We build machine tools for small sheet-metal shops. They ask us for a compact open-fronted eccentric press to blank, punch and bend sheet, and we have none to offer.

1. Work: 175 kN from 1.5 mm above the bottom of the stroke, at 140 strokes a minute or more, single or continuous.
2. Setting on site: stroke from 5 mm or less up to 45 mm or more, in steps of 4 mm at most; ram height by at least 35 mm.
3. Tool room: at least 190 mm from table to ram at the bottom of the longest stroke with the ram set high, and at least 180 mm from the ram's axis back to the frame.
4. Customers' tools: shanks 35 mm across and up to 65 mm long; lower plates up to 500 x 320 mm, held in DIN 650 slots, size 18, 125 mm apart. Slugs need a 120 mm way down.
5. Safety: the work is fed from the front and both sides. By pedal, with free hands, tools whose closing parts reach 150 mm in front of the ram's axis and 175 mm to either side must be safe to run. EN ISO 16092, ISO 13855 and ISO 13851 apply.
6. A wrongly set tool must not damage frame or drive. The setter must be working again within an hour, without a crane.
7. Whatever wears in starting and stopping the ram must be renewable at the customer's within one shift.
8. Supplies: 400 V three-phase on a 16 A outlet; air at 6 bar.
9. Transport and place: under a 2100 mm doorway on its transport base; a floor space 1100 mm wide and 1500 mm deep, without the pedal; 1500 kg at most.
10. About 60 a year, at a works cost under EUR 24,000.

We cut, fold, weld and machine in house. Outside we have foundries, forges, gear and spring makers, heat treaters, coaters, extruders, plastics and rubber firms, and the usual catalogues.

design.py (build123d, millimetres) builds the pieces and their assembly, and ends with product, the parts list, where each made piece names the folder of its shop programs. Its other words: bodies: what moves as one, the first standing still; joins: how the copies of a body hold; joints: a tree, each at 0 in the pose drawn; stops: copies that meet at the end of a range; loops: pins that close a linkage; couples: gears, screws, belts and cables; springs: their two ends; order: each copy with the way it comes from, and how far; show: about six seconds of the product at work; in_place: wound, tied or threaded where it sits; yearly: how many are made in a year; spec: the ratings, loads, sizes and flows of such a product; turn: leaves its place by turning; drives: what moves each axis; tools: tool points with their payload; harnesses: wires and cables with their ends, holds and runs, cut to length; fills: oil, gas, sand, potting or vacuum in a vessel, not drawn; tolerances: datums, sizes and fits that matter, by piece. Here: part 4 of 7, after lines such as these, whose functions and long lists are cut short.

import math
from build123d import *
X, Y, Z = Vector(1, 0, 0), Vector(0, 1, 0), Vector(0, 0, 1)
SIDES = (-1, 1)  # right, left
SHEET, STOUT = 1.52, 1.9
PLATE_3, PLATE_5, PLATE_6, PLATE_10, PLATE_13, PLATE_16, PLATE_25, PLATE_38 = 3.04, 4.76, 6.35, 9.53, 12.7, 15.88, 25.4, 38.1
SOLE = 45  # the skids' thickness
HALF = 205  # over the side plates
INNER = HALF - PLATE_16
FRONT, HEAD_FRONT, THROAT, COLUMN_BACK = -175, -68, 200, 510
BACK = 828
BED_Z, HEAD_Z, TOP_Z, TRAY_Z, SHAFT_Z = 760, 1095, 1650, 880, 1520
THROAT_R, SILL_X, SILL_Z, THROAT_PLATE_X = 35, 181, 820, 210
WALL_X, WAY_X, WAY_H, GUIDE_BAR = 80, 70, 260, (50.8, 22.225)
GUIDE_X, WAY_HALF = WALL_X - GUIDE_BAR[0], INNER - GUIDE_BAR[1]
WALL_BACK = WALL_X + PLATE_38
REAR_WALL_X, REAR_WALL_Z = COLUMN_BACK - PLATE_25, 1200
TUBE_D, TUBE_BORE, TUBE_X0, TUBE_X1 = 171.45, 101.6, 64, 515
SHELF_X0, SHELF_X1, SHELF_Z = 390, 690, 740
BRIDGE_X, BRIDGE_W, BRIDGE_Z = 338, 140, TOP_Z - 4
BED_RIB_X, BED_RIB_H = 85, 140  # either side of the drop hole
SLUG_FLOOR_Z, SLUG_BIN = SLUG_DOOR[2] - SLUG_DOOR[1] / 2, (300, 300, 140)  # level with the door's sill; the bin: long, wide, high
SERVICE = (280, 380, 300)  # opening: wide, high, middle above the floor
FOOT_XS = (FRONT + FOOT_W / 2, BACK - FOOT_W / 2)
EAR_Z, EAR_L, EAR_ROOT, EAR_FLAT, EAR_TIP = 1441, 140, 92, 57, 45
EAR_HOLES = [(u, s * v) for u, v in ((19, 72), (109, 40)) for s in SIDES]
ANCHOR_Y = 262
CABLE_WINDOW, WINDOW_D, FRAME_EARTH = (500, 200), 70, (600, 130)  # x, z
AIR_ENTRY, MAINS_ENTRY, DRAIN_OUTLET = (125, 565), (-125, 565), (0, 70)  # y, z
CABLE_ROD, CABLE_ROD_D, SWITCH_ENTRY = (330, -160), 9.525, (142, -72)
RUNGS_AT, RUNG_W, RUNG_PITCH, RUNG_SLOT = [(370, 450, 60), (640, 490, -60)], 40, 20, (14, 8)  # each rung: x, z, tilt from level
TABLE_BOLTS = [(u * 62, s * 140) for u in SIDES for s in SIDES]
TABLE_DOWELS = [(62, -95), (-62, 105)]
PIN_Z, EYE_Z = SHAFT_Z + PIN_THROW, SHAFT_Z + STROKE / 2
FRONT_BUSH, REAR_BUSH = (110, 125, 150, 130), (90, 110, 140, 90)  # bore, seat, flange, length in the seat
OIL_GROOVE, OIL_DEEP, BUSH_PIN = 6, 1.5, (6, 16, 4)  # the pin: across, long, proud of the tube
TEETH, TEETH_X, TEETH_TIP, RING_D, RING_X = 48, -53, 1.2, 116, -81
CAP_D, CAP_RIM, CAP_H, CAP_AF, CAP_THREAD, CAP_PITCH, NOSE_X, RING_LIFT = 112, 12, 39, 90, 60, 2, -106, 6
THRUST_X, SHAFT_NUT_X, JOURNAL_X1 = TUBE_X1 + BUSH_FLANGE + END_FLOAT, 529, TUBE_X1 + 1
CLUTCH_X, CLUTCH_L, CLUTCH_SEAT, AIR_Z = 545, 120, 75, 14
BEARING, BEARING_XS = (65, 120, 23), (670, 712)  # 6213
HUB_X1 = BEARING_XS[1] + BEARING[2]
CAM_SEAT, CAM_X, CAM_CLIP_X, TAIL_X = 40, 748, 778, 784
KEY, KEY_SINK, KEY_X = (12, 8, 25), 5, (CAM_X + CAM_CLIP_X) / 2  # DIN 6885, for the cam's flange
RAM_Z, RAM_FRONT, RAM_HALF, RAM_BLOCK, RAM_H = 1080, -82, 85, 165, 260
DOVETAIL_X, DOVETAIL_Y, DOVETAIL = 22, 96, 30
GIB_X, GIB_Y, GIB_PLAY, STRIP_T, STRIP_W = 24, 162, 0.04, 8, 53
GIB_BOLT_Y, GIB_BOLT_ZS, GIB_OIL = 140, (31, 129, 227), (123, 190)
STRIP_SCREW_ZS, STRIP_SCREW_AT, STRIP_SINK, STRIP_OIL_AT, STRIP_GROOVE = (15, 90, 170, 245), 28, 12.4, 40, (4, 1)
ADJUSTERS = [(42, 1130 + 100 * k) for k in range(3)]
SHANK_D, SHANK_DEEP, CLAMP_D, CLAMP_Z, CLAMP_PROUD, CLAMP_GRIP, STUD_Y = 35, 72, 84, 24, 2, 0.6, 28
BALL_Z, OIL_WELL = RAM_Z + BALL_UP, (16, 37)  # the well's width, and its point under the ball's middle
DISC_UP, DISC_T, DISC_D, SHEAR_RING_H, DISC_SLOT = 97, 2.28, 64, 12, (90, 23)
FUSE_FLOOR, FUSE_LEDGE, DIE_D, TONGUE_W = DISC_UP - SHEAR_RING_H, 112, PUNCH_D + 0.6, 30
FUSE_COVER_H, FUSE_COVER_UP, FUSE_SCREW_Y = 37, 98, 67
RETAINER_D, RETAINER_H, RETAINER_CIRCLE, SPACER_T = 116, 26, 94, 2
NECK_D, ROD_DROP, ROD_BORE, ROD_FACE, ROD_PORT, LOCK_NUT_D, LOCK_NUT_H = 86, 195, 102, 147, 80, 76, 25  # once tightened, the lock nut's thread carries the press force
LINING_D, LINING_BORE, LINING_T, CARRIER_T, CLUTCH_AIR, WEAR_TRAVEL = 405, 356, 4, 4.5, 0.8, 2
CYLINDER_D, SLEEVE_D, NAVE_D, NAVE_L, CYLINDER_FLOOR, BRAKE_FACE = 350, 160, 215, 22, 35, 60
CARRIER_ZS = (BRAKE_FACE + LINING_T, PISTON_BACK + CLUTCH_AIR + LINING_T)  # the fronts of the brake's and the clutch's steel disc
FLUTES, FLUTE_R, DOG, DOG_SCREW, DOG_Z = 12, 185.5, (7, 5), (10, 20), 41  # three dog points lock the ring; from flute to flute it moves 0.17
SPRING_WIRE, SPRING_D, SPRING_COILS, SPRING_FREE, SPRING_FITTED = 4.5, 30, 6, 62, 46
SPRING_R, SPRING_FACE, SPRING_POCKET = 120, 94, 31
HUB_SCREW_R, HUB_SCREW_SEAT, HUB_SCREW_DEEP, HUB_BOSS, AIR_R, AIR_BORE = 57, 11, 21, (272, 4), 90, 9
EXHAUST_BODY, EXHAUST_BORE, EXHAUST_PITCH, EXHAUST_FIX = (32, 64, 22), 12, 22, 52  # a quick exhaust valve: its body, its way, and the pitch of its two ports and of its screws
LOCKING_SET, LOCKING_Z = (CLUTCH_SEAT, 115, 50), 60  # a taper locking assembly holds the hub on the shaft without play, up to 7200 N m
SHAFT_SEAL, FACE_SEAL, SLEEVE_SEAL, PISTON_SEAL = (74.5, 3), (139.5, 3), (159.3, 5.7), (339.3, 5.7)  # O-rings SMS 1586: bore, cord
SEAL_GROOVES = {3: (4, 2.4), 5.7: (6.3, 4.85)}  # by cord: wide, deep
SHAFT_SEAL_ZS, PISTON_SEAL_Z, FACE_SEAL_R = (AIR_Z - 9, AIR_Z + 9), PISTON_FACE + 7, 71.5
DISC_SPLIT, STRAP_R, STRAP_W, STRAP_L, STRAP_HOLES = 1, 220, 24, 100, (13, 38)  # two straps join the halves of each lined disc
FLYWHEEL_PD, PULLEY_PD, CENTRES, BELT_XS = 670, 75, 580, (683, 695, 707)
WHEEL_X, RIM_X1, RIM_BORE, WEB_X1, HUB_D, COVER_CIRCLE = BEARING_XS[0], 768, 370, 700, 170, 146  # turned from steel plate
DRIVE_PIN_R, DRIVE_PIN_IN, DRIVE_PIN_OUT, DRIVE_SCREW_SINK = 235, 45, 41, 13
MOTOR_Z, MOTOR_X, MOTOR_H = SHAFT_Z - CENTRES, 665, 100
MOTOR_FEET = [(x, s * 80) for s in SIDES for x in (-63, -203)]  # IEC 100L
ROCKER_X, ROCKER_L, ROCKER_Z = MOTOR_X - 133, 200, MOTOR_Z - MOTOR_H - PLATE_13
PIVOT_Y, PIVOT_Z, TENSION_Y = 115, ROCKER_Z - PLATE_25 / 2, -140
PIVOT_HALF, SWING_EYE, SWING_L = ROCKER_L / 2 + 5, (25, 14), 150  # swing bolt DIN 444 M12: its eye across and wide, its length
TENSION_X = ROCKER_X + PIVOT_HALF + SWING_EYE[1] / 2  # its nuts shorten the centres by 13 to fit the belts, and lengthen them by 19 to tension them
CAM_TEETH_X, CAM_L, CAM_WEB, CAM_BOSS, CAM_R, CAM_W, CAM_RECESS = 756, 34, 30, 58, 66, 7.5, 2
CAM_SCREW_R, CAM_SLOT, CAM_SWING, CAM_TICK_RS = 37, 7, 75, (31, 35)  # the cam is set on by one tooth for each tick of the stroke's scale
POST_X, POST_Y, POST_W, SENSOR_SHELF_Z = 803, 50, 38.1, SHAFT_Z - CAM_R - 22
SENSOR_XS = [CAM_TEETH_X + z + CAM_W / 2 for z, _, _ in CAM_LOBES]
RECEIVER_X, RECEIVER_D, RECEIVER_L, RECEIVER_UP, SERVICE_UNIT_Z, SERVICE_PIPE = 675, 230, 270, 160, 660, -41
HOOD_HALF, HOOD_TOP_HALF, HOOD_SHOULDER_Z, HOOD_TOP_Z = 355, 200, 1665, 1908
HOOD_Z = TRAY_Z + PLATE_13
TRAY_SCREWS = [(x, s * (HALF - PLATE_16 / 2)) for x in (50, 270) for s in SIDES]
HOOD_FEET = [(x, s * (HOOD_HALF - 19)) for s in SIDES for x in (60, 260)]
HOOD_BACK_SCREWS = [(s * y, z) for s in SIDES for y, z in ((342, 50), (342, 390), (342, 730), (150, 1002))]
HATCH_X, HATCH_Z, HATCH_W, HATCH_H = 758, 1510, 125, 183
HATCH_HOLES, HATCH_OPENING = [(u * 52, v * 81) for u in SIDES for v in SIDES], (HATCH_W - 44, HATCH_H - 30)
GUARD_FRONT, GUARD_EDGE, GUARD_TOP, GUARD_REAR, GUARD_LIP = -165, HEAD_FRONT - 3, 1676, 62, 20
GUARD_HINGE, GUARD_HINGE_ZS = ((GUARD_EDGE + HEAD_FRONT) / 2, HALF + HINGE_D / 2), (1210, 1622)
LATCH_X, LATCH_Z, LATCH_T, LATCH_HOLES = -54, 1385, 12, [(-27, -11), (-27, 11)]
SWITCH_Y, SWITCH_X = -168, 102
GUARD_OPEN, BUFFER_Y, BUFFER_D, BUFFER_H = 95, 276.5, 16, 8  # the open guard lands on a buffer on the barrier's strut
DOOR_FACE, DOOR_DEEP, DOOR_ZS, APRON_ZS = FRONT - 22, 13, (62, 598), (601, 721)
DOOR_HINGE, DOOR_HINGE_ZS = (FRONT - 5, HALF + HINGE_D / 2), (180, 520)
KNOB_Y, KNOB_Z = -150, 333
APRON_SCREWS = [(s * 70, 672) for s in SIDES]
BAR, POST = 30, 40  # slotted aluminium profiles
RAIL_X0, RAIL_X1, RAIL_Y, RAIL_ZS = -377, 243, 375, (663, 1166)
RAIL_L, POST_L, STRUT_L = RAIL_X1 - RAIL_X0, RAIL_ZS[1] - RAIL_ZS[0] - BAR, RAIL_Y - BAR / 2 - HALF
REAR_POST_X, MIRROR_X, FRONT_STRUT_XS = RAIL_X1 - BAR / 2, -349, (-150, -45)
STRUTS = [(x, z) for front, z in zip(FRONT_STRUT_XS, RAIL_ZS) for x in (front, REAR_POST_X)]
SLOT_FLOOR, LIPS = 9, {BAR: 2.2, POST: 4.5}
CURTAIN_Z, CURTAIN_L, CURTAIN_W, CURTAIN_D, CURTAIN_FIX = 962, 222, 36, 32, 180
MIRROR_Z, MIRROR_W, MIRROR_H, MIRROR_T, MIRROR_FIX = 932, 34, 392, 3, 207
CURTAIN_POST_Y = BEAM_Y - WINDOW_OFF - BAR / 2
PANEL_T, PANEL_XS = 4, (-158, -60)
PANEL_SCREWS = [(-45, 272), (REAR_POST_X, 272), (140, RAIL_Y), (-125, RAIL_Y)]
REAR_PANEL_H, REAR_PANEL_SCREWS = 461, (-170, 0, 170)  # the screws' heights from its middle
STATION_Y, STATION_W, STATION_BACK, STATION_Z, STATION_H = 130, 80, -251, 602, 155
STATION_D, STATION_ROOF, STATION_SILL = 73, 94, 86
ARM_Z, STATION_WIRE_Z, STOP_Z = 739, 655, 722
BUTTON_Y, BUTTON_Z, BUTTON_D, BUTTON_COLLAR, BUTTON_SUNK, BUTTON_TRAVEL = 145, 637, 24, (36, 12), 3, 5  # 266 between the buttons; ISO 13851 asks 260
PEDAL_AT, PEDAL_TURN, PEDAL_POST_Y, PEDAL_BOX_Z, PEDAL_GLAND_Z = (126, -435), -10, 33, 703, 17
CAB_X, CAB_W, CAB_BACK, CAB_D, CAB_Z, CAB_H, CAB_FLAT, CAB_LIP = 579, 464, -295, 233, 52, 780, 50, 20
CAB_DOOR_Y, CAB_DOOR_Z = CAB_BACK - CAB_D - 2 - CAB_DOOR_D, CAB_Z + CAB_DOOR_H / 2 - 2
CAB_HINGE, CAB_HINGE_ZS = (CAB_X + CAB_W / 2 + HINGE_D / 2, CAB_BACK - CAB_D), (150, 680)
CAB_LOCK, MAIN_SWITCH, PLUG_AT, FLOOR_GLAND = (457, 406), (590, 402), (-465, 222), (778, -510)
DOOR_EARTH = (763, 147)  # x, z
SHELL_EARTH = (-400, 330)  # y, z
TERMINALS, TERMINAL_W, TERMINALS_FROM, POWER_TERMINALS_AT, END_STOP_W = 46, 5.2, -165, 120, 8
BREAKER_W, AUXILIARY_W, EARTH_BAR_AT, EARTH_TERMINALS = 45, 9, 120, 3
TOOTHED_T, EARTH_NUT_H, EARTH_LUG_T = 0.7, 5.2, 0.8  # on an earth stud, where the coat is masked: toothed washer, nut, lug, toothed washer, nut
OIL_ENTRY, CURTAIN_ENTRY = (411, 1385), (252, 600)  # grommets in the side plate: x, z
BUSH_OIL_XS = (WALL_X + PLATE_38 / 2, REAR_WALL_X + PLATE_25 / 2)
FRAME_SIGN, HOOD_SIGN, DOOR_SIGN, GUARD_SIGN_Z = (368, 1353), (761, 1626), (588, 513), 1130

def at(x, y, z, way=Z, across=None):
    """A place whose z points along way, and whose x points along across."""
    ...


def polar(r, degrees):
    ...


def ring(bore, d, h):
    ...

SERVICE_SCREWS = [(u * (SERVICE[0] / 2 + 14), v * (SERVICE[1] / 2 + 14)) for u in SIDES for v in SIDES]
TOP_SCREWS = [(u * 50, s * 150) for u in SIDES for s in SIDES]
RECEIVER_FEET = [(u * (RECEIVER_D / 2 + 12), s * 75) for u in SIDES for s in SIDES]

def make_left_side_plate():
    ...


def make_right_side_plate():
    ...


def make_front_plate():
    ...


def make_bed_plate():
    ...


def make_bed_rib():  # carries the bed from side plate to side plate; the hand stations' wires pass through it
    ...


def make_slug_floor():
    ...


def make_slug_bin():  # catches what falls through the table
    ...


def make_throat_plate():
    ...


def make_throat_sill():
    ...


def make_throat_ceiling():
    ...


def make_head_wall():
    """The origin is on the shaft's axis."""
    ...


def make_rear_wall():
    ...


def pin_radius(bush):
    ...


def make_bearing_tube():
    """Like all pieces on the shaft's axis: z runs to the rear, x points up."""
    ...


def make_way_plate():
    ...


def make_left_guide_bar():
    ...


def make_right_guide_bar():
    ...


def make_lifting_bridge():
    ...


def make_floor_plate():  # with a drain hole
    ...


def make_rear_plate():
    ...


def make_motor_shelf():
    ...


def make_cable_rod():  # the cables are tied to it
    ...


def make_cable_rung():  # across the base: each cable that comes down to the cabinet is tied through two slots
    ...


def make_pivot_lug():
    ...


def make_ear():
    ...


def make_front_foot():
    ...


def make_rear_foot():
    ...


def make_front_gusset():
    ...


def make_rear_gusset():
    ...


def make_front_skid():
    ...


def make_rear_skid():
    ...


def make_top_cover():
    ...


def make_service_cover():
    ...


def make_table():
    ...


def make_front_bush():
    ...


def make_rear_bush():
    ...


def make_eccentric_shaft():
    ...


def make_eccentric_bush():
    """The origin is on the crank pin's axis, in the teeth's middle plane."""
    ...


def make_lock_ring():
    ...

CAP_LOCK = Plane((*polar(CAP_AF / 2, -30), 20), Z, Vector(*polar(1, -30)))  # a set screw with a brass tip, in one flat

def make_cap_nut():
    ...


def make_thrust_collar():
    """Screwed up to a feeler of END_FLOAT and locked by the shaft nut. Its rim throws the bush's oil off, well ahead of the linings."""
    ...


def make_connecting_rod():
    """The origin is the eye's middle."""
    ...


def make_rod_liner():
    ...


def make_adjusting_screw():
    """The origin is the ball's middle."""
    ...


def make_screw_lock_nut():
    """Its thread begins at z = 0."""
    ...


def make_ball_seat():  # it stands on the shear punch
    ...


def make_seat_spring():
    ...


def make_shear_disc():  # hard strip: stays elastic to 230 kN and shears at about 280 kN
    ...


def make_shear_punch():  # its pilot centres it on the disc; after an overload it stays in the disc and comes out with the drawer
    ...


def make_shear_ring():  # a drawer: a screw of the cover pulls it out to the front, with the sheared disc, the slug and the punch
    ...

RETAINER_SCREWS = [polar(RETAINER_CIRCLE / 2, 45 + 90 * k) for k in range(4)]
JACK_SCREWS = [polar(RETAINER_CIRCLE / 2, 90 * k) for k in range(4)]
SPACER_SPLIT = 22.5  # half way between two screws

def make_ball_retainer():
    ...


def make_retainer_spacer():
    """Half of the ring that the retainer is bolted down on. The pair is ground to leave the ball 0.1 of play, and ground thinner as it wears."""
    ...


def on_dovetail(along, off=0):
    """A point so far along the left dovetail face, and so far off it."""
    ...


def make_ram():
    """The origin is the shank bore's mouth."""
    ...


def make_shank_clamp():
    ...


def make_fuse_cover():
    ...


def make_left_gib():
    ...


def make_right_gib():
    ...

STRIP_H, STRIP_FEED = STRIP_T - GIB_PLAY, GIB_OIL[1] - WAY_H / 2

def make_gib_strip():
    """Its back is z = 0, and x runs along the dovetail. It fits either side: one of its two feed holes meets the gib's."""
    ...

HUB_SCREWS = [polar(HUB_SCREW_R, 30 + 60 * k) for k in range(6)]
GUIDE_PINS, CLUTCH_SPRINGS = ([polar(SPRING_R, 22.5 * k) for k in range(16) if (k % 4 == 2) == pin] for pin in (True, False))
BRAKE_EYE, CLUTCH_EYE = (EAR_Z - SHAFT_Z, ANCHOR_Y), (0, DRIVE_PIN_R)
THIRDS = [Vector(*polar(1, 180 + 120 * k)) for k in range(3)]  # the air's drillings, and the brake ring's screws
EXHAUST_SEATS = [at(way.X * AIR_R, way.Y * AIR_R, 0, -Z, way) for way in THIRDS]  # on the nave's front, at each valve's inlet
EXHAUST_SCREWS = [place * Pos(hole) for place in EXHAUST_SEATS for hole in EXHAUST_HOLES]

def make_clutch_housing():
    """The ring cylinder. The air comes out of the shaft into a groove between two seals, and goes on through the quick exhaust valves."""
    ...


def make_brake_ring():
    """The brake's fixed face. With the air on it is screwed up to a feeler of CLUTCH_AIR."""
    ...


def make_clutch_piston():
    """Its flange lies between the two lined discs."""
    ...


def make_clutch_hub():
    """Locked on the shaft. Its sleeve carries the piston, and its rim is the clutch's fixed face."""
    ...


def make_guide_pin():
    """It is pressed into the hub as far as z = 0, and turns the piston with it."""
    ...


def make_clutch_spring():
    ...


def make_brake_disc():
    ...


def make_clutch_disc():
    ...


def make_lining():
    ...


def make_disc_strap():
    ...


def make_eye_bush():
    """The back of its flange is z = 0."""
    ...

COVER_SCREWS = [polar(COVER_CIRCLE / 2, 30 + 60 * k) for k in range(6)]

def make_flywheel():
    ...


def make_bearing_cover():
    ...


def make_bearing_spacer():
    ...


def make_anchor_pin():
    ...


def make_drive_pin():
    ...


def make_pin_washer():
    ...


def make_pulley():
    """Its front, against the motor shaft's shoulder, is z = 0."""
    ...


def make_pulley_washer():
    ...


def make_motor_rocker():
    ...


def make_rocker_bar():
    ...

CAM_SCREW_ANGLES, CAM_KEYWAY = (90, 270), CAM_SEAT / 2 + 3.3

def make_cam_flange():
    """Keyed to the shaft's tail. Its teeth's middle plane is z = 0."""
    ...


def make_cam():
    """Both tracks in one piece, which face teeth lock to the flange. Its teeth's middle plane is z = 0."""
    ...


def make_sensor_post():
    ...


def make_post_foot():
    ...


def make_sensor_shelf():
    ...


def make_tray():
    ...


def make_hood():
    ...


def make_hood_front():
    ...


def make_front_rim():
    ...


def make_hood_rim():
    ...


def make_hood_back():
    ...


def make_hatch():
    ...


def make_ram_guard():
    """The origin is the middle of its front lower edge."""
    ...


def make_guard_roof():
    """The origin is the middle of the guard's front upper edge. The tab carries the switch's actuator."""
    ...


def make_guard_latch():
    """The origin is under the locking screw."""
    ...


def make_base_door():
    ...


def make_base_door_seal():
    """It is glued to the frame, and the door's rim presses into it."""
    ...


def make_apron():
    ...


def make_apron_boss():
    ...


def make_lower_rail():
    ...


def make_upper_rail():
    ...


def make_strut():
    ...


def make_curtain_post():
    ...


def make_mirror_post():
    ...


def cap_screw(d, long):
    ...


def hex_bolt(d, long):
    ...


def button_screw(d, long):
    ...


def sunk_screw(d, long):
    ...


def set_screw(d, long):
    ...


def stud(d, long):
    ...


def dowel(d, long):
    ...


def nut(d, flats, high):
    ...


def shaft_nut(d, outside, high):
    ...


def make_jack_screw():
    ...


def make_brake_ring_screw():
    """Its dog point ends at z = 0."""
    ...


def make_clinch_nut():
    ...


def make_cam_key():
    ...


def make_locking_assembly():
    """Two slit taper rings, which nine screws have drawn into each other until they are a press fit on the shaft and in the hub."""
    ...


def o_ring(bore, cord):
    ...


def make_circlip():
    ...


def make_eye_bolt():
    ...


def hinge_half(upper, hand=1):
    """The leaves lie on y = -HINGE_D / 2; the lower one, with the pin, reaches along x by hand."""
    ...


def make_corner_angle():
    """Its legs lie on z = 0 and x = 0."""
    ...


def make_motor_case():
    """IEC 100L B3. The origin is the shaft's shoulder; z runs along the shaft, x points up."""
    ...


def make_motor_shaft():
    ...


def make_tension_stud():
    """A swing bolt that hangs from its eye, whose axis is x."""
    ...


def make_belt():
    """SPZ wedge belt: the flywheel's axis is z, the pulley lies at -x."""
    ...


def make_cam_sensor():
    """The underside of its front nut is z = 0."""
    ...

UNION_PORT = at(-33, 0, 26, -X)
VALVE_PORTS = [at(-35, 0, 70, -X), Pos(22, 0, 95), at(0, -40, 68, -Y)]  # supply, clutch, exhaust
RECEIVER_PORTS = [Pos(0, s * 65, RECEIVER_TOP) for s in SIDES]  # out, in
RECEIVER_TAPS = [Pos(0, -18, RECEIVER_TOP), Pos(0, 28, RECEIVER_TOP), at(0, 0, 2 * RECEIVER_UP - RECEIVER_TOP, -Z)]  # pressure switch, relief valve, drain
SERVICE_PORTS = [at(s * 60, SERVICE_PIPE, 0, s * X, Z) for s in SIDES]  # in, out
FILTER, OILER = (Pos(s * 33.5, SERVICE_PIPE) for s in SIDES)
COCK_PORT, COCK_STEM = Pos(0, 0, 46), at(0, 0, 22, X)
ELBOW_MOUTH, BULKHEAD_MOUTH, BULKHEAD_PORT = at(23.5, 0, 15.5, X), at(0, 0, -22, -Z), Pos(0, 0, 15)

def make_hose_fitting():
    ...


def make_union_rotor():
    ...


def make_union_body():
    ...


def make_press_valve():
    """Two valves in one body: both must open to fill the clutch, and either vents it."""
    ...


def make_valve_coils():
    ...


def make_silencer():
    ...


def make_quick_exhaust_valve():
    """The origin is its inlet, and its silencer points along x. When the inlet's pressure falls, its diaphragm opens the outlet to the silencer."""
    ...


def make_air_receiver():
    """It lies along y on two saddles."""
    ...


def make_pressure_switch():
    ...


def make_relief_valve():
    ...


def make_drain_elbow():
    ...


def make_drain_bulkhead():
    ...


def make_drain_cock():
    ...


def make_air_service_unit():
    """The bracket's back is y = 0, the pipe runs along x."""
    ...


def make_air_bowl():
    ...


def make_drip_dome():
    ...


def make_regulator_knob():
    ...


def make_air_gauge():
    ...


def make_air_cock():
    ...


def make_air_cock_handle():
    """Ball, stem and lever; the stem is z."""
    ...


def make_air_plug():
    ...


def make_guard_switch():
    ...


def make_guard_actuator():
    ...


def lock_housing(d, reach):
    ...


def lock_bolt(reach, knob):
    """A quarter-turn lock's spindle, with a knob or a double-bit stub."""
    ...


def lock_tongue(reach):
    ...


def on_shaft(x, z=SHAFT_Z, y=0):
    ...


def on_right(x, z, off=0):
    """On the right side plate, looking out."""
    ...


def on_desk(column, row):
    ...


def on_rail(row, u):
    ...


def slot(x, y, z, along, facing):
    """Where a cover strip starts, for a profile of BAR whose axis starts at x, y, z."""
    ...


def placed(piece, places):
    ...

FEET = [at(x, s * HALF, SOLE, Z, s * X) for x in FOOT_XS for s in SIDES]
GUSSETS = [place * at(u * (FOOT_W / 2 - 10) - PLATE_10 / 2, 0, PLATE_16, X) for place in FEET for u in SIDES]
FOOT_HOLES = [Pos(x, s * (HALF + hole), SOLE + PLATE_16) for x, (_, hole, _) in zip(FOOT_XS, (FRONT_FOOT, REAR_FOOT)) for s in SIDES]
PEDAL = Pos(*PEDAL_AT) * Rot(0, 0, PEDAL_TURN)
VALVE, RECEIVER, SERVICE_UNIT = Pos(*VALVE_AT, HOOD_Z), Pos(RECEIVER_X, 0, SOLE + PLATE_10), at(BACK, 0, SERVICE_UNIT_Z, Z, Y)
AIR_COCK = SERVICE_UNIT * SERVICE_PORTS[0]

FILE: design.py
HOSE_FITTINGS = [SERVICE_UNIT * SERVICE_PORTS[1], *(RECEIVER * port for port in reversed(RECEIVER_PORTS)), *(VALVE * port for port in VALVE_PORTS[:2]), on_shaft(TAIL_X) * UNION_PORT]
DRAIN_ELBOW, DRAIN_BULKHEAD = RECEIVER * RECEIVER_TAPS[2], at(BACK, *DRAIN_OUTLET, X)
SOCKET = at(CAB_X - CAB_W / 2, *PLUG_AT, -X, -Y)
STATION_FACE = STATION_BACK - STATION_D
HAND_BUTTONS = [at(STATION_FACE, s * BUTTON_Y, BUTTON_Z, -X) for s in SIDES]
STOP_BUTTONS = [at(STATION_FACE, STATION_Y, STOP_Z, -X), PEDAL * Pos(0, PEDAL_POST_Y, PEDAL_BOX_Z + 56)]
DESK_BUTTONS, KEY_SWITCHES, MODE_SWITCH = [on_desk(k, 0) for k in range(3)], [on_desk(3, 0), on_desk(1, 1)], on_desk(0, 1)
ISOLATOR = at(MAIN_SWITCH[0], CAB_DOOR_Y, MAIN_SWITCH[1], -Y)
LOCKS = [at(DOOR_FACE, KNOB_Y, KNOB_Z, -X), at(CAB_LOCK[0], CAB_DOOR_Y, CAB_LOCK[1], -Y)]
LOCK_REACH = (FRONT + PLATE_16 - DOOR_FACE + 0.1, CAB_BACK - CAB_D + SHEET - CAB_DOOR_Y + 0.1)
HINGES = [*(Pos(*GUARD_HINGE, z) for z in GUARD_HINGE_ZS), *(Pos(*DOOR_HINGE, z) for z in DOOR_HINGE_ZS)]
CAB_HINGES = [at(*CAB_HINGE, z, Z, -Y) for z in CAB_HINGE_ZS]
CAB_WALL_X, DOOR_INSIDE_Y = CAB_X + CAB_W / 2 - SHEET, CAB_DOOR_Y + SHEET
CABLE_RUNGS = [Pos(x, 0, z) * Rot(0, tilt, 0) for x, z, tilt in RUNGS_AT]
TIE_BASES = [at(CAB_WALL_X, -450, 600, -X), at(700, DOOR_INSIDE_Y, 330, Y)]

TERMINAL_STRIPS = [(on_rail(2, TERMINALS_FROM + TERMINALS * TERMINAL_W / 2), TERMINALS), (on_rail(2, POWER_TERMINALS_AT), 10), (on_rail(1, EARTH_BAR_AT), EARTH_TERMINALS)]  # each with its number of terminals
ENTRY_PLATE, EARTH_SCREW = at(CABLE_WINDOW[0], CAB_BACK - SHEET, CABLE_WINDOW[1], -Y), at(FRAME_EARTH[0], -INNER, FRAME_EARTH[1], Y)
EARTH_STUDS = [at(CAB_WALL_X, *SHELL_EARTH, -X), at(DOOR_EARTH[0], DOOR_INSIDE_Y, DOOR_EARTH[1], Y)]
EARTH_WASHERS = [place * Pos(0, 0, up) for place in EARTH_STUDS for up in (0, TOOTHED_T + EARTH_NUT_H + EARTH_LUG_T)]
POST_Z = RAIL_ZS[0] + BAR / 2
CURTAINS = [at(REAR_POST_X, s * (CURTAIN_POST_Y + BAR / 2), CURTAIN_Z, -s * Z) for s in SIDES]
CURTAIN_CAPS = [place * Rot(0, turn, 0) for place in CURTAINS for turn in (0, 180)]
MIRROR_POSTS = [Pos(MIRROR_X, s * RAIL_Y, POST_Z) * Rot(0, 0, -45 * s) for s in SIDES]
MIRRORS = [post * at(POST / 2, 0, MIRROR_Z - POST_Z, X) for post in MIRROR_POSTS]
MIRROR_CLIPS = [place * Rot(0, 0, turn) * Pos(0, MIRROR_FIX) for place in MIRRORS for turn in (0, 180)]
ANGLES = [at(REAR_POST_X, s * (CURTAIN_POST_Y - BAR / 2), z, up, -s * Y) for s in SIDES for z, up in ((POST_Z, Z), (POST_Z + POST_L, -Z))]
# Screws into slot nuts: on the profile's face, with x across the slot
ANGLE_FIXINGS = [angle * place for place in (at(18, 0, 0, Z, Y), at(0, 0, 18, X)) for angle in ANGLES]
CURTAIN_FIXINGS = [cap * at(0, 0, CURTAIN_FIX, -Y) for cap in CURTAIN_CAPS]
PANEL_FIXINGS = [at(x, s * y, RAIL_ZS[1] + BAR / 2, Z, Y if y == RAIL_Y else X) for s, x0 in zip(SIDES, PANEL_XS) for x, y in PANEL_SCREWS if x > x0]
REAR_PANELS = [at(RAIL_X1, s * CURTAIN_POST_Y, sum(RAIL_ZS) / 2, X, s * Y) for s in SIDES]
REAR_FIXINGS = [place * Pos(0, v) for place in REAR_PANELS for v in REAR_PANEL_SCREWS]
FIXINGS = ANGLE_FIXINGS + CURTAIN_FIXINGS + PANEL_FIXINGS + REAR_FIXINGS
GUARD_BUFFER = at(FRONT_STRUT_XS[1] - BAR / 2, BUFFER_Y, RAIL_ZS[1], -X, Z)
LONG_STRIP, SHORT_STRIP = 540, 72
STRUT_NUTS = [at(x, s * (RAIL_Y + BAR / 2 - SLOT_FLOOR), z, s * Y) for s in SIDES for x, z in STRUTS]
RAIL_STRIPS = [slot(RAIL_X0, s * RAIL_Y, z, X, s * Y) for s in SIDES for z in RAIL_ZS]
LONG_STRIPS = [slot(RAIL_X1 - LONG_STRIP - 20, s * RAIL_Y, z, X, up) for s in SIDES for z, up in zip(RAIL_ZS, (Z, -Z))]
INNER_STRIPS = [slot(RAIL_X0, s * RAIL_Y, z, X, facing) for s in SIDES for z, facing in ((RAIL_ZS[0], -s * Y), (RAIL_ZS[1], Z))]
UPPER_STRIPS = [slot(RAIL_X0, s * RAIL_Y, RAIL_ZS[1], X, -s * Y) for s in SIDES]
POST_STRIPS = [slot(REAR_POST_X, s * CURTAIN_POST_Y, POST_Z, Z, -X) for s in SIDES]
MIRROR_STRIPS = [post * Rot(0, 0, turn) * Pos(0, POST / 2) for post in MIRROR_POSTS for turn in (0, 90, 180)]
STRUT_STRIPS = [slot(x, s * HALF, RAIL_ZS[0], s * Y, facing) for s in SIDES for x, facing in ((FRONT_STRUT_XS[0], Z), (REAR_POST_X, -X))]
SHORT_STRIPS = [*(slot(STATION_BACK + 2, s * STATION_Y, ARM_Z, X, facing) for s in SIDES for facing in (-Y, Z, Y)), *(slot(REAR_POST_X, s * CURTAIN_POST_Y, POST_Z + 2, Z, s * Y) for s in SIDES)]
OIL_ELBOWS = [*(at(GIB_X, s * GIB_OIL[0], HEAD_Z + GIB_OIL[1], -X, Z) for s in SIDES), *(at(x, 0, TOP_Z, Z, Vector(way, -1)) for x, way in zip(BUSH_OIL_XS, (1, -0.7))), at(0, 0, EYE_Z + ROD_PORT, Z, Vector(-1, 2))]
SIDE_GROMMETS = [at(CURTAIN_ENTRY[0], s * HALF, CURTAIN_ENTRY[1], s * Y) for s in SIDES]
GLANDS = [*(at(x, s * STATION_Y, STATION_WIRE_Z, way) for x, way in ((STATION_BACK, X), (DOOR_FACE, -X)) for s in SIDES), at(*FLOOR_GLAND, CAB_Z, -Z)]
CONDUIT_GLANDS = [SOCKET * at(0, -68, 70, -Y), PEDAL * at(0, 0, PEDAL_GLAND_Z, -Y)]
PIN_WASHERS = [at(COLUMN_BACK - PLATE_16, s * ANCHOR_Y, EAR_Z, -X) for s in SIDES]
CLUTCH = on_shaft(CLUTCH_X)
HOUSING_PLUGS, BRAKE_RING_SCREWS = ([CLUTCH * at(way.X * r, way.Y * r, z, way, Z) for way in THIRDS] for r, z in ((NAVE_D / 2 - 0.5, AIR_Z), (FLUTE_R, DOG_Z)))
CARRIERS = [CLUTCH * Pos(0, 0, z) * Rot(0, 0, turn) for z, turn in zip(CARRIER_ZS, (0, 90))]
DISC_HALVES = [carrier * half for carrier in CARRIERS for half in (Pos(), Pos(0, 0, CARRIER_T) * Rot(180, 0, 0))]
DISC_STRAPS = [carrier * at(s * STRAP_R, 0, z, way) for carrier, z, way in zip(CARRIERS, (0, CARRIER_T), (-Z, Z)) for s in SIDES]
EYE_BUSHES = [carrier * Pos(u, -s * v) for carrier, (u, v) in zip(CARRIERS, (BRAKE_EYE, CLUTCH_EYE)) for s in SIDES]
SPRING_SEATS = [CLUTCH * Pos(u, v, SPRING_FACE - SPRING_FITTED) for u, v in CLUTCH_SPRINGS]
GIB_STRIPS = [at(x, s * y, HEAD_Z + WAY_H / 2, Vector(*polar(1, s * (DOVETAIL - 90))), Vector(*polar(1, s * DOVETAIL))) for s in SIDES for x, y in [on_dovetail(0, STRIP_T)]]
GIB_BOLTS = [at(GIB_X, s * GIB_BOLT_Y, HEAD_Z + z, -X) for s in SIDES for z in GIB_BOLT_ZS]
STRIP_SCREWS = [strip * Pos(STRIP_SCREW_AT, z - WAY_H / 2, STRIP_H - STRIP_SINK / 2 + 5.6) for strip in GIB_STRIPS for z in STRIP_SCREW_ZS]
BUSHES = [on_shaft(TUBE_X0), at(TUBE_X1, 0, SHAFT_Z, -X, Z)]
CAM = on_shaft(CAM_TEETH_X)
CAM_WASHERS = [CAM * Pos(*polar(CAM_SCREW_R, angle), CAM_WEB) for angle in CAM_SCREW_ANGLES]
HATCHES = [at(HATCH_X, -HOOD_HALF, HATCH_Z, -Y), on_shaft(BACK)]
HATCH_FIXINGS = [hatch * Pos(u, v) for hatch in HATCHES for u, v in HATCH_HOLES]
WARNING_SIGNS = [at(GUARD_FRONT, 0, GUARD_SIGN_Z, -X, -Y), at(DOOR_SIGN[0], CAB_DOOR_Y, DOOR_SIGN[1], -Y)]
SMALL_SIGNS = [on_right(*FRAME_SIGN), at(HOOD_SIGN[0], -HOOD_HALF, HOOD_SIGN[1], -Y)]
TENSION_SEATS = [at(TENSION_X, TENSION_Y, z, way) for z, way in ((SHELF_Z, Z), (SHELF_Z - PLATE_16, -Z))]
CAP_NUT = at(RING_X, 0, PIN_Z, -X) * Rot(0, 0, 6)
CLAMP_FACE = RAM_FRONT - CLAMP_PROUD

if __name__ == "__main__":
    assembly = Compound(children=[
        at(0, HALF, 0, -Y) * make_left_side_plate(),  # Left side plate-1
        at(0, -INNER, 0, -Y) * make_right_side_plate(),  # Right side plate-1
        at(FRONT, 0, 0, X) * make_front_plate(),  # Front plate-1
        Pos(0, 0, BED_Z - PLATE_25) * make_bed_plate(),  # Bed plate-1
        *placed(make_bed_rib(), [at(s * BED_RIB_X, 0, 0, s * X, s * Y) for s in SIDES]),  # Bed rib
        Pos(0, 0, SLUG_FLOOR_Z - PLATE_6) * make_slug_floor(),  # Slug floor-1
        Pos(0, 0, SLUG_FLOOR_Z) * make_slug_bin(),  # Slug bin-1
        at(THROAT_PLATE_X, 0, 0, X) * make_throat_plate(),  # Throat plate-1
        Pos((SILL_X + THROAT_PLATE_X) / 2, 0, SILL_Z - PLATE_16) * make_throat_sill(),  # Throat sill-1
        Pos((WALL_BACK + THROAT_PLATE_X) / 2, 0, HEAD_Z) * make_throat_ceiling(),  # Throat ceiling-1
        at(WALL_X, 0, SHAFT_Z, X) * make_head_wall(),  # Head wall-1
        at(REAR_WALL_X, 0, SHAFT_Z, X) * make_rear_wall(),  # Rear wall-1
        on_shaft(TUBE_X0) * make_bearing_tube(),  # Bearing tube-1
        at(WAY_X, 0, HEAD_Z, X) * make_way_plate(),  # Way plate-1
        at(GUIDE_X, INNER, HEAD_Z, -Y) * make_left_guide_bar(),  # Left guide bar-1
        at(GUIDE_X, -WAY_HALF, HEAD_Z, -Y) * make_right_guide_bar(),  # Right guide bar-1
        Pos(BRIDGE_X, 0, BRIDGE_Z - PLATE_25) * make_lifting_bridge(),  # Lifting bridge-1
        Pos(RECEIVER_X, 0, SOLE) * make_floor_plate(),  # Floor plate-1
        at(BACK - PLATE_10, 0, 0, X) * make_rear_plate(),  # Rear plate-1
        Pos(ROCKER_X, 0, SHELF_Z - PLATE_16) * make_motor_shelf(),  # Motor shelf-1
        Pos(*CABLE_ROD, SOLE + PLATE_10) * make_cable_rod(),  # Cable rod-1
        *placed(make_cable_rung(), CABLE_RUNGS),  # Cable rung
        *placed(make_pivot_lug(), [at(ROCKER_X + s * PIVOT_HALF, PIVOT_Y, PIVOT_Z, s * X, s * Y) for s in SIDES]),  # Pivot lug
        *placed(make_ear(), [at(COLUMN_BACK - PLATE_16, s * HALF, EAR_Z, X, s * Y) for s in SIDES]),  # Ear
        *placed(make_front_foot(), FEET[:2]),  # Front foot
        *placed(make_rear_foot(), FEET[2:]),  # Rear foot
        *placed(make_front_gusset(), GUSSETS[:4]),  # Front gusset
        *placed(make_rear_gusset(), GUSSETS[4:]),  # Rear gusset
        Pos(FOOT_XS[0]) * make_front_skid(),  # Front skid-1
        Pos(FOOT_XS[1]) * make_rear_skid(),  # Rear skid-1
        *placed(ring(13, 24, 2.5), FOOT_HOLES),  # Skid washer
        *placed(hex_bolt(12, 60), [hole * Pos(0, 0, 2.5) for hole in FOOT_HOLES]),  # Skid screw
        Pos(BRIDGE_X, 0, BRIDGE_Z) * make_top_cover(),  # Top cover-1
        *placed(button_screw(6, 12), [Pos(BRIDGE_X + x, y, BRIDGE_Z + STOUT) for x, y in TOP_SCREWS]),  # Top cover screw
        Pos(BRIDGE_X, 0, BRIDGE_Z) * make_eye_bolt(),  # Eye bolt-1
        at(BACK, 0, SERVICE[2], X) * make_service_cover(),  # Service cover-1
        *placed(button_screw(6, 12), [at(BACK + STOUT, y, SERVICE[2] + z, X) for y, z in SERVICE_SCREWS]),  # Service cover screw
        Pos(0, 0, BED_Z) * make_table(),  # Table-1
        *placed(cap_screw(16, 50), [at(x, y, BED_Z - PLATE_25, -Z) for x, y in TABLE_BOLTS]),  # Table screw
        *placed(dowel(12, 40), [Pos(x, y, BED_Z - 20) for x, y in TABLE_DOWELS]),  # Table dowel

        *placed(dowel(*BUSH_PIN[:2]), [place * Pos(-pin_radius(bush), 0, -BUSH_PIN[2]) for place, bush in zip(BUSHES, (FRONT_BUSH, REAR_BUSH))]),  # Bush pin
        BUSHES[0] * make_front_bush(),  # Front bush-1
        BUSHES[1] * make_rear_bush(),  # Rear bush-1
        on_shaft(0) * make_eccentric_shaft(),  # Eccentric shaft-1
        on_shaft(THRUST_X) * make_thrust_collar(),  # Thrust collar-1
        on_shaft(SHAFT_NUT_X) * shaft_nut(80, 105, 15),  # Shaft nut-1
        on_shaft(TEETH_X, PIN_Z) * make_eccentric_bush(),  # Eccentric bush-1
        on_shaft(TEETH_X, PIN_Z) * make_lock_ring(),  # Lock ring-1
        CAP_NUT * make_cap_nut(),  # Cap nut-1
        CAP_NUT * CAP_LOCK.offset(12 - (CAP_AF - CAP_THREAD) / 2).location * set_screw(8, 12),  # Cap lock screw-1
        Pos(0, 0, EYE_Z) * make_connecting_rod(),  # Connecting rod-1
        on_shaft(0, EYE_Z) * make_rod_liner(),  # Rod liner-1
        Pos(0, 0, BALL_Z) * make_adjusting_screw(),  # Adjusting screw-1
        Pos(0, 0, EYE_Z - ROD_DROP - LOCK_NUT_H) * make_screw_lock_nut(),  # Screw lock nut-1
        Pos(0, 0, RAM_Z) * make_ram(),  # Ram-1
        Pos(0, 0, RAM_Z + FUSE_FLOOR) * make_shear_ring(),  # Shear ring-1
        Pos(0, 0, RAM_Z + DISC_UP) * make_shear_disc(),  # Shear disc-1
        Pos(0, 0, RAM_Z + DISC_UP + DISC_T) * make_shear_punch(),  # Shear punch-1
        Pos(0, 0, RAM_Z + FUSE_LEDGE) * make_seat_spring(),  # Seat spring-1
        Pos(0, 0, BALL_Z) * make_ball_seat(),  # Ball seat-1
        *placed(make_retainer_spacer(), [Pos(0, 0, RAM_Z + RAM_BLOCK) * Rot(0, 0, SPACER_SPLIT + turn) for turn in (0, 180)]),  # Retainer spacer
        Pos(0, 0, BALL_Z) * make_ball_retainer(),  # Ball retainer-1
        *placed(cap_screw(10, 35), [Pos(x, y, RAM_Z + RAM_BLOCK + SPACER_T + RETAINER_H - 10) for x, y in RETAINER_SCREWS]),  # Retainer screw
        *placed(make_jack_screw(), [Pos(x, y, RAM_Z + RAM_BLOCK + 30) for x, y in JACK_SCREWS]),  # Jack screw
        at(RAM_FRONT + PLATE_5, 0, RAM_Z + FUSE_COVER_UP, -X) * make_fuse_cover(),  # Fuse cover-1
        *placed(sunk_screw(6, 16), [at(RAM_FRONT, s * FUSE_SCREW_Y, RAM_Z + FUSE_COVER_UP, -X) for s in SIDES]),  # Fuse cover screw
        Pos(0, 0, RAM_Z) * make_shank_clamp(),  # Shank clamp-1
        *placed(stud(14, 150), [at(CLAMP_FACE - 41, s * STUD_Y, RAM_Z + CLAMP_Z, -X) for s in SIDES]),  # Clamp stud
        *placed(ring(15, 28, 2.5), [at(CLAMP_FACE, s * STUD_Y, RAM_Z + CLAMP_Z, -X) for s in SIDES]),  # Clamp washer
        *placed(nut(14, 22, 40), [at(CLAMP_FACE - 2.5, s * STUD_Y, RAM_Z + CLAMP_Z, -X) for s in SIDES]),  # Clamp nut
        Pos(0, 0, HEAD_Z) * make_right_gib(),  # Right gib-1
        Pos(0, 0, HEAD_Z) * make_left_gib(),  # Left gib-1
        *placed(make_gib_strip(), GIB_STRIPS),  # Gib strip
        *placed(sunk_screw(5, 16), STRIP_SCREWS),  # Strip screw
        *placed(ring(10.5, 20, 2), GIB_BOLTS),  # Gib washer
        *placed(hex_bolt(10, 80), [place * Pos(0, 0, 2) for place in GIB_BOLTS]),  # Gib bolt
        *placed(hex_bolt(10, 60), [at(x, -GIB_Y - 60, z, -Y) for x, z in ADJUSTERS]),  # Gib adjuster
        *placed(nut(10, 16, 8.4), [on_right(x, z) for x, z in ADJUSTERS]),  # Adjuster nut

        CLUTCH * make_clutch_housing(),  # Clutch housing-1
        *placed(set_screw(10, 8), HOUSING_PLUGS),  # Housing plug
        *placed(make_quick_exhaust_valve(), [CLUTCH * place for place in EXHAUST_SEATS]),  # Quick exhaust valve
        *placed(cap_screw(5, 25), [CLUTCH * place * Pos(0, 0, EXHAUST_BODY[2] - 6) for place in EXHAUST_SCREWS]),  # Exhaust valve screw
        CLUTCH * make_brake_ring(),  # Brake ring-1
        *placed(make_brake_ring_screw(), BRAKE_RING_SCREWS),  # Brake ring screw
        *placed(o_ring(*SHAFT_SEAL), [CLUTCH * Pos(0, 0, z) for z in SHAFT_SEAL_ZS]),  # Shaft seal
        CLUTCH * Pos(0, 0, CYLINDER_FLOOR - SEAL_GROOVES[FACE_SEAL[1]][1] / 2) * o_ring(*FACE_SEAL),  # Face seal-1
        CLUTCH * make_clutch_piston(),  # Clutch piston-1
        CLUTCH * Pos(0, 0, PISTON_SEAL_Z) * o_ring(*PISTON_SEAL),  # Piston seal-1
        CLUTCH * Pos(0, 0, PISTON_SEAL_Z) * o_ring(*SLEEVE_SEAL),  # Sleeve seal-1
        *placed(make_clutch_spring(), SPRING_SEATS),  # Clutch spring
        CLUTCH * make_clutch_hub(),  # Clutch hub-1
        *placed(make_guide_pin(), [CLUTCH * at(u, v, SPRING_FACE, -Z) for u, v in GUIDE_PINS]),  # Guide pin
        *placed(cap_screw(10, 40), [CLUTCH * at(u, v, HUB_SCREW_SEAT, -Z) for u, v in HUB_SCREWS]),  # Hub screw
        CLUTCH * Pos(0, 0, LOCKING_Z) * make_locking_assembly(),  # Locking assembly-1
        *placed(make_brake_disc(), DISC_HALVES[:2]),  # Brake disc
        *placed(make_clutch_disc(), DISC_HALVES[2:]),  # Clutch disc
        *placed(make_lining(), [half * Pos(0, 0, z) for half in DISC_HALVES for z in (-LINING_T, CARRIER_T)]),  # Lining
        *placed(make_disc_strap(), DISC_STRAPS),  # Disc strap
        *placed(hex_bolt(8, 16), [strap * at(0, s * v, -PLATE_5, -Z) for strap in DISC_STRAPS for s in SIDES for v in STRAP_HOLES]),  # Strap bolt
        *placed(make_eye_bush(), EYE_BUSHES),  # Eye bush
        *placed(make_circlip(), [*(bush * Pos(0, 0, CARRIER_T) for bush in EYE_BUSHES), on_shaft(CAM_CLIP_X)]),  # Circlip
        *placed(make_anchor_pin(), [on_shaft(COLUMN_BACK, EAR_Z, s * ANCHOR_Y) for s in SIDES]),  # Anchor pin
        *placed(make_drive_pin(), [at(WHEEL_X, 0, SHAFT_Z + s * DRIVE_PIN_R, -X) for s in SIDES]),  # Drive pin
        *placed(make_pin_washer(), PIN_WASHERS),  # Pin washer
        *placed(cap_screw(12, 25), [place * Pos(0, 0, 6) for place in PIN_WASHERS]),  # Pin screw
        *placed(cap_screw(12, 60), [on_shaft(RIM_X1 - DRIVE_SCREW_SINK, SHAFT_Z + s * DRIVE_PIN_R) for s in SIDES]),  # Drive pin screw
        on_shaft(WHEEL_X) * make_flywheel(),  # Flywheel-1
        *placed(ring(BEARING[0], 82.6, BEARING[2]), [on_shaft(x) for x in BEARING_XS]),  # Bearing inner ring
        *placed(ring(83.2, *BEARING[1:]), [on_shaft(x) for x in BEARING_XS]),  # Bearing outer ring
        on_shaft(BEARING_XS[0] + BEARING[2]) * make_bearing_spacer(),  # Bearing spacer-1
        on_shaft(HUB_X1) * make_bearing_cover(),  # Bearing cover-1
        *placed(sunk_screw(6, 20), [on_shaft(HUB_X1 + PLATE_6) * Pos(u, v) for u, v in COVER_SCREWS]),  # Bearing cover screw
        on_shaft(HUB_X1) * shaft_nut(60, 80, 11),  # Flywheel nut-1
        at(KEY_X, 0, SHAFT_Z + CAM_SEAT / 2 - KEY_SINK) * make_cam_key(),  # Cam key-1
        CAM * make_cam_flange(),  # Cam flange-1
        CAM * make_cam(),  # Cam-1
        *placed(ring(6.4, 12, 1.6), CAM_WASHERS),  # Cam washer
        *placed(cap_screw(6, 40), [place * Pos(0, 0, 1.6) for place in CAM_WASHERS]),  # Cam screw
        on_shaft(TAIL_X) * make_union_rotor(),  # Union rotor-1
        on_shaft(TAIL_X) * make_union_body(),  # Union body-1
        on_shaft(MOTOR_X, MOTOR_Z) * make_motor_case(),  # Motor case-1
        on_shaft(MOTOR_X, MOTOR_Z) * make_motor_shaft(),  # Motor shaft-1
        on_shaft(MOTOR_X, MOTOR_Z) * make_pulley(),  # Pulley-1
        on_shaft(MOTOR_X + 61, MOTOR_Z) * make_pulley_washer(),  # Pulley washer-1
        on_shaft(MOTOR_X + 65, MOTOR_Z) * hex_bolt(10, 25),  # Pulley bolt-1
        *placed(make_belt(), [on_shaft(x) for x in BELT_XS]),  # Belt
        Pos(ROCKER_X, 0, ROCKER_Z) * make_motor_rocker(),  # Motor rocker-1
        *placed(make_rocker_bar(), [at(ROCKER_X - PIVOT_HALF, y, PIVOT_Z, X) for y in (PIVOT_Y, TENSION_Y)]),  # Rocker bar
        *placed(hex_bolt(10, 40), [at(MOTOR_X + x, y, ROCKER_Z, -Z) for x, y in MOTOR_FEET]),  # Motor bolt
        *placed(nut(10, 16, 8.4), [Pos(MOTOR_X + x, y, MOTOR_Z - MOTOR_H + 13) for x, y in MOTOR_FEET]),  # Motor nut
        *placed(hex_bolt(12, 30), [*(at(ROCKER_X + s * (PIVOT_HALF + PLATE_13), PIVOT_Y, PIVOT_Z, s * X) for s in SIDES), at(TENSION_X + SWING_EYE[1] / 2, TENSION_Y, PIVOT_Z, X)]),  # Pivot bolt
        Pos(TENSION_X, TENSION_Y, PIVOT_Z) * make_tension_stud(),  # Tension stud-1
        *placed(ring(13, 35, 5), TENSION_SEATS),  # Tension washer
        *placed(nut(12, 18, 10.8), [place * Pos(0, 0, 5) for place in TENSION_SEATS]),  # Tension nut
        Pos(POST_X, POST_Y, HOOD_Z) * make_post_foot(),  # Post foot-1
        Pos(POST_X, POST_Y, HOOD_Z + PLATE_6) * make_sensor_post(),  # Sensor post-1

        Pos(POST_X, POST_Y, SENSOR_SHELF_Z) * make_sensor_shelf(),  # Sensor shelf-1
        *placed(cap_screw(8, 16), [Pos(POST_X, POST_Y + s * 37, HOOD_Z + PLATE_6) for s in SIDES]),  # Post screw
        *placed(make_cam_sensor(), [Pos(x, 0, SENSOR_SHELF_Z + PLATE_5) for x in SENSOR_XS]),  # Cam sensor
        *placed(nut(12, 17, 4), [at(x, 0, SENSOR_SHELF_Z, -Z) for x in SENSOR_XS]),  # Sensor nut
        VALVE * make_press_valve(),  # Press valve-1
        VALVE * make_valve_coils(),  # Valve coils-1
        VALVE * VALVE_PORTS[2] * make_silencer(),  # Silencer-1
        *placed(cap_screw(8, 20), [VALVE * Pos(0, s * 50, 8) for s in SIDES]),  # Valve screw
        RECEIVER * make_air_receiver(),  # Air receiver-1
        RECEIVER * RECEIVER_TAPS[0] * make_pressure_switch(),  # Pressure switch-1
        RECEIVER * RECEIVER_TAPS[1] * make_relief_valve(),  # Relief valve-1
        DRAIN_ELBOW * make_drain_elbow(),  # Drain elbow-1
        DRAIN_BULKHEAD * make_drain_bulkhead(),  # Drain bulkhead-1
        DRAIN_BULKHEAD * BULKHEAD_PORT * make_drain_cock(),  # Drain cock-1
        *placed(cap_screw(8, 12), [RECEIVER * Pos(x, y, 4) for x, y in RECEIVER_FEET]),  # Receiver screw
        SERVICE_UNIT * make_air_service_unit(),  # Air service unit-1
        *placed(make_air_bowl(), [SERVICE_UNIT * FILTER, SERVICE_UNIT * OILER]),  # Air bowl
        SERVICE_UNIT * OILER * make_drip_dome(),  # Drip dome-1
        SERVICE_UNIT * FILTER * make_regulator_knob(),  # Regulator knob-1
        SERVICE_UNIT * FILTER * at(0, -26.5, 0, -Y) * make_air_gauge(),  # Air gauge-1
        AIR_COCK * make_air_cock(),  # Air cock-1
        AIR_COCK * COCK_STEM * make_air_cock_handle(),  # Air cock handle-1
        AIR_COCK * COCK_PORT * make_air_plug(),  # Air plug-1
        *placed(make_hose_fitting(), HOSE_FITTINGS),  # Hose fitting
        *placed(cap_screw(6, 12), [at(BACK + 4, 0, SERVICE_UNIT_Z + s * 35, X) for s in SIDES]),  # Service unit screw

        Pos(COLUMN_BACK, 0, TRAY_Z) * make_tray(),  # Tray-1
        *placed(sunk_screw(8, 25), [Pos(COLUMN_BACK + x, y, HOOD_Z) for x, y in TRAY_SCREWS]),  # Tray screw
        Pos(COLUMN_BACK, 0, HOOD_Z) * make_hood(),  # Hood-1
        at(COLUMN_BACK, 0, HOOD_Z, X) * make_hood_front(),  # Hood front-1
        at(COLUMN_BACK + STOUT, 0, HOOD_Z, X) * make_front_rim(),  # Front rim-1
        at(BACK - STOUT - PLATE_6, 0, HOOD_Z, X) * make_hood_rim(),  # Hood rim-1
        at(BACK - STOUT, 0, HOOD_Z, X) * make_hood_back(),  # Hood back-1
        *placed(cap_screw(8, 12), [Pos(COLUMN_BACK + x, y, HOOD_Z + STOUT) for x, y in HOOD_FEET]),  # Hood foot screw
        *placed(cap_screw(6, 16), [at(COLUMN_BACK + STOUT, s * (HALF + u), EAR_Z + v, X) for s in SIDES for u, v in EAR_HOLES]),  # Ear screw
        *placed(button_screw(6, 8), [at(BACK, y, HOOD_Z + z, X) for y, z in HOOD_BACK_SCREWS]),  # Hood back screw
        *placed(make_hatch(), HATCHES),  # Hatch
        *placed(make_clinch_nut(), [place * at(0, 0, -STOUT, -Z) for place in HATCH_FIXINGS]),  # Hatch nut
        *placed(button_screw(6, 12), [place * Pos(0, 0, STOUT) for place in HATCH_FIXINGS]),  # Hatch screw

        Pos(GUARD_FRONT, 0, HEAD_Z) * make_ram_guard(),  # Ram guard-1
        Pos(GUARD_FRONT, 0, GUARD_TOP) * make_guard_roof(),  # Guard roof-1
        on_right(LATCH_X, LATCH_Z) * make_guard_latch(),  # Guard latch-1
        *placed(cap_screw(5, 16), [on_right(LATCH_X + u, LATCH_Z + v, LATCH_T - 5) for u, v in LATCH_HOLES]),  # Latch screw
        *placed(nut(5, 8, 4.7), [at(LATCH_X + u, SHEET - HALF, LATCH_Z + v, Y) for u, v in LATCH_HOLES]),  # Latch nut
        on_right(LATCH_X, LATCH_Z, LATCH_T - 5) * cap_screw(6, 16),  # Guard screw-1
        *placed(hinge_half(False), HINGES),  # Hinge pin half
        *placed(hinge_half(True), HINGES),  # Hinge socket half
        Pos(SWITCH_X, SWITCH_Y, TOP_Z) * make_guard_switch(),  # Guard switch-1
        *placed(cap_screw(4, 20), [Pos(SWITCH_X, SWITCH_Y + s * 11, TOP_Z + 13) for s in SIDES]),  # Switch screw
        at(GUARD_REAR + 2, SWITCH_Y, GUARD_TOP - 15, X) * make_guard_actuator(),  # Guard actuator-1
        *placed(button_screw(4, 8), [at(GUARD_REAR + 2 - SHEET, SWITCH_Y + s * 11, GUARD_TOP - 15, -X) for s in SIDES]),  # Actuator screw
        at(DOOR_FACE, 0, sum(DOOR_ZS) / 2, X) * make_base_door(),  # Base door-1
        at(FRONT, 0, sum(DOOR_ZS) / 2, -X) * make_base_door_seal(),  # Base door seal-1
        LOCKS[0] * lock_housing(44, LOCK_REACH[0]),  # Knob housing-1
        LOCKS[0] * lock_bolt(LOCK_REACH[0], True),  # Door knob-1
        LOCKS[0] * Pos(0, 0, -LOCK_REACH[0]) * lock_tongue(35),  # Knob tongue-1
        *placed(nut(22, 27, 5), [lock * at(0, 0, -SHEET, -Z) for lock in LOCKS]),  # Lock nut
        at(DOOR_FACE, 0, sum(APRON_ZS) / 2, X) * make_apron(),  # Apron-1
        *placed(make_apron_boss(), [at(DOOR_FACE + SHEET, y, z, X) for y, z in APRON_SCREWS]),  # Apron boss
        *placed(button_screw(6, 35), [at(DOOR_FACE, y, z, -X) for y, z in APRON_SCREWS]),  # Apron screw

        *placed(make_lower_rail(), [on_shaft(RAIL_X0, RAIL_ZS[0], s * RAIL_Y) for s in SIDES]),  # Lower rail
        *placed(make_upper_rail(), [on_shaft(RAIL_X0, RAIL_ZS[1], s * RAIL_Y) for s in SIDES]),  # Upper rail
        *placed(make_strut(), [at(x, s * HALF, z, s * Y) for s in SIDES for x, z in STRUTS]),  # Strut
        *placed(stud(6, 195), [place * Pos(0, 0, 6) for place in STRUT_NUTS]),  # Strut rod
        *placed(nut(6, 10, 5.2), STRUT_NUTS),  # Strut nut
        *placed(make_curtain_post(), [Pos(REAR_POST_X, s * CURTAIN_POST_Y, POST_Z) for s in SIDES]),  # Curtain post
        *placed(make_corner_angle(), ANGLES),  # Corner angle
        *placed(make_mirror_post(), MIRROR_POSTS),  # Mirror post
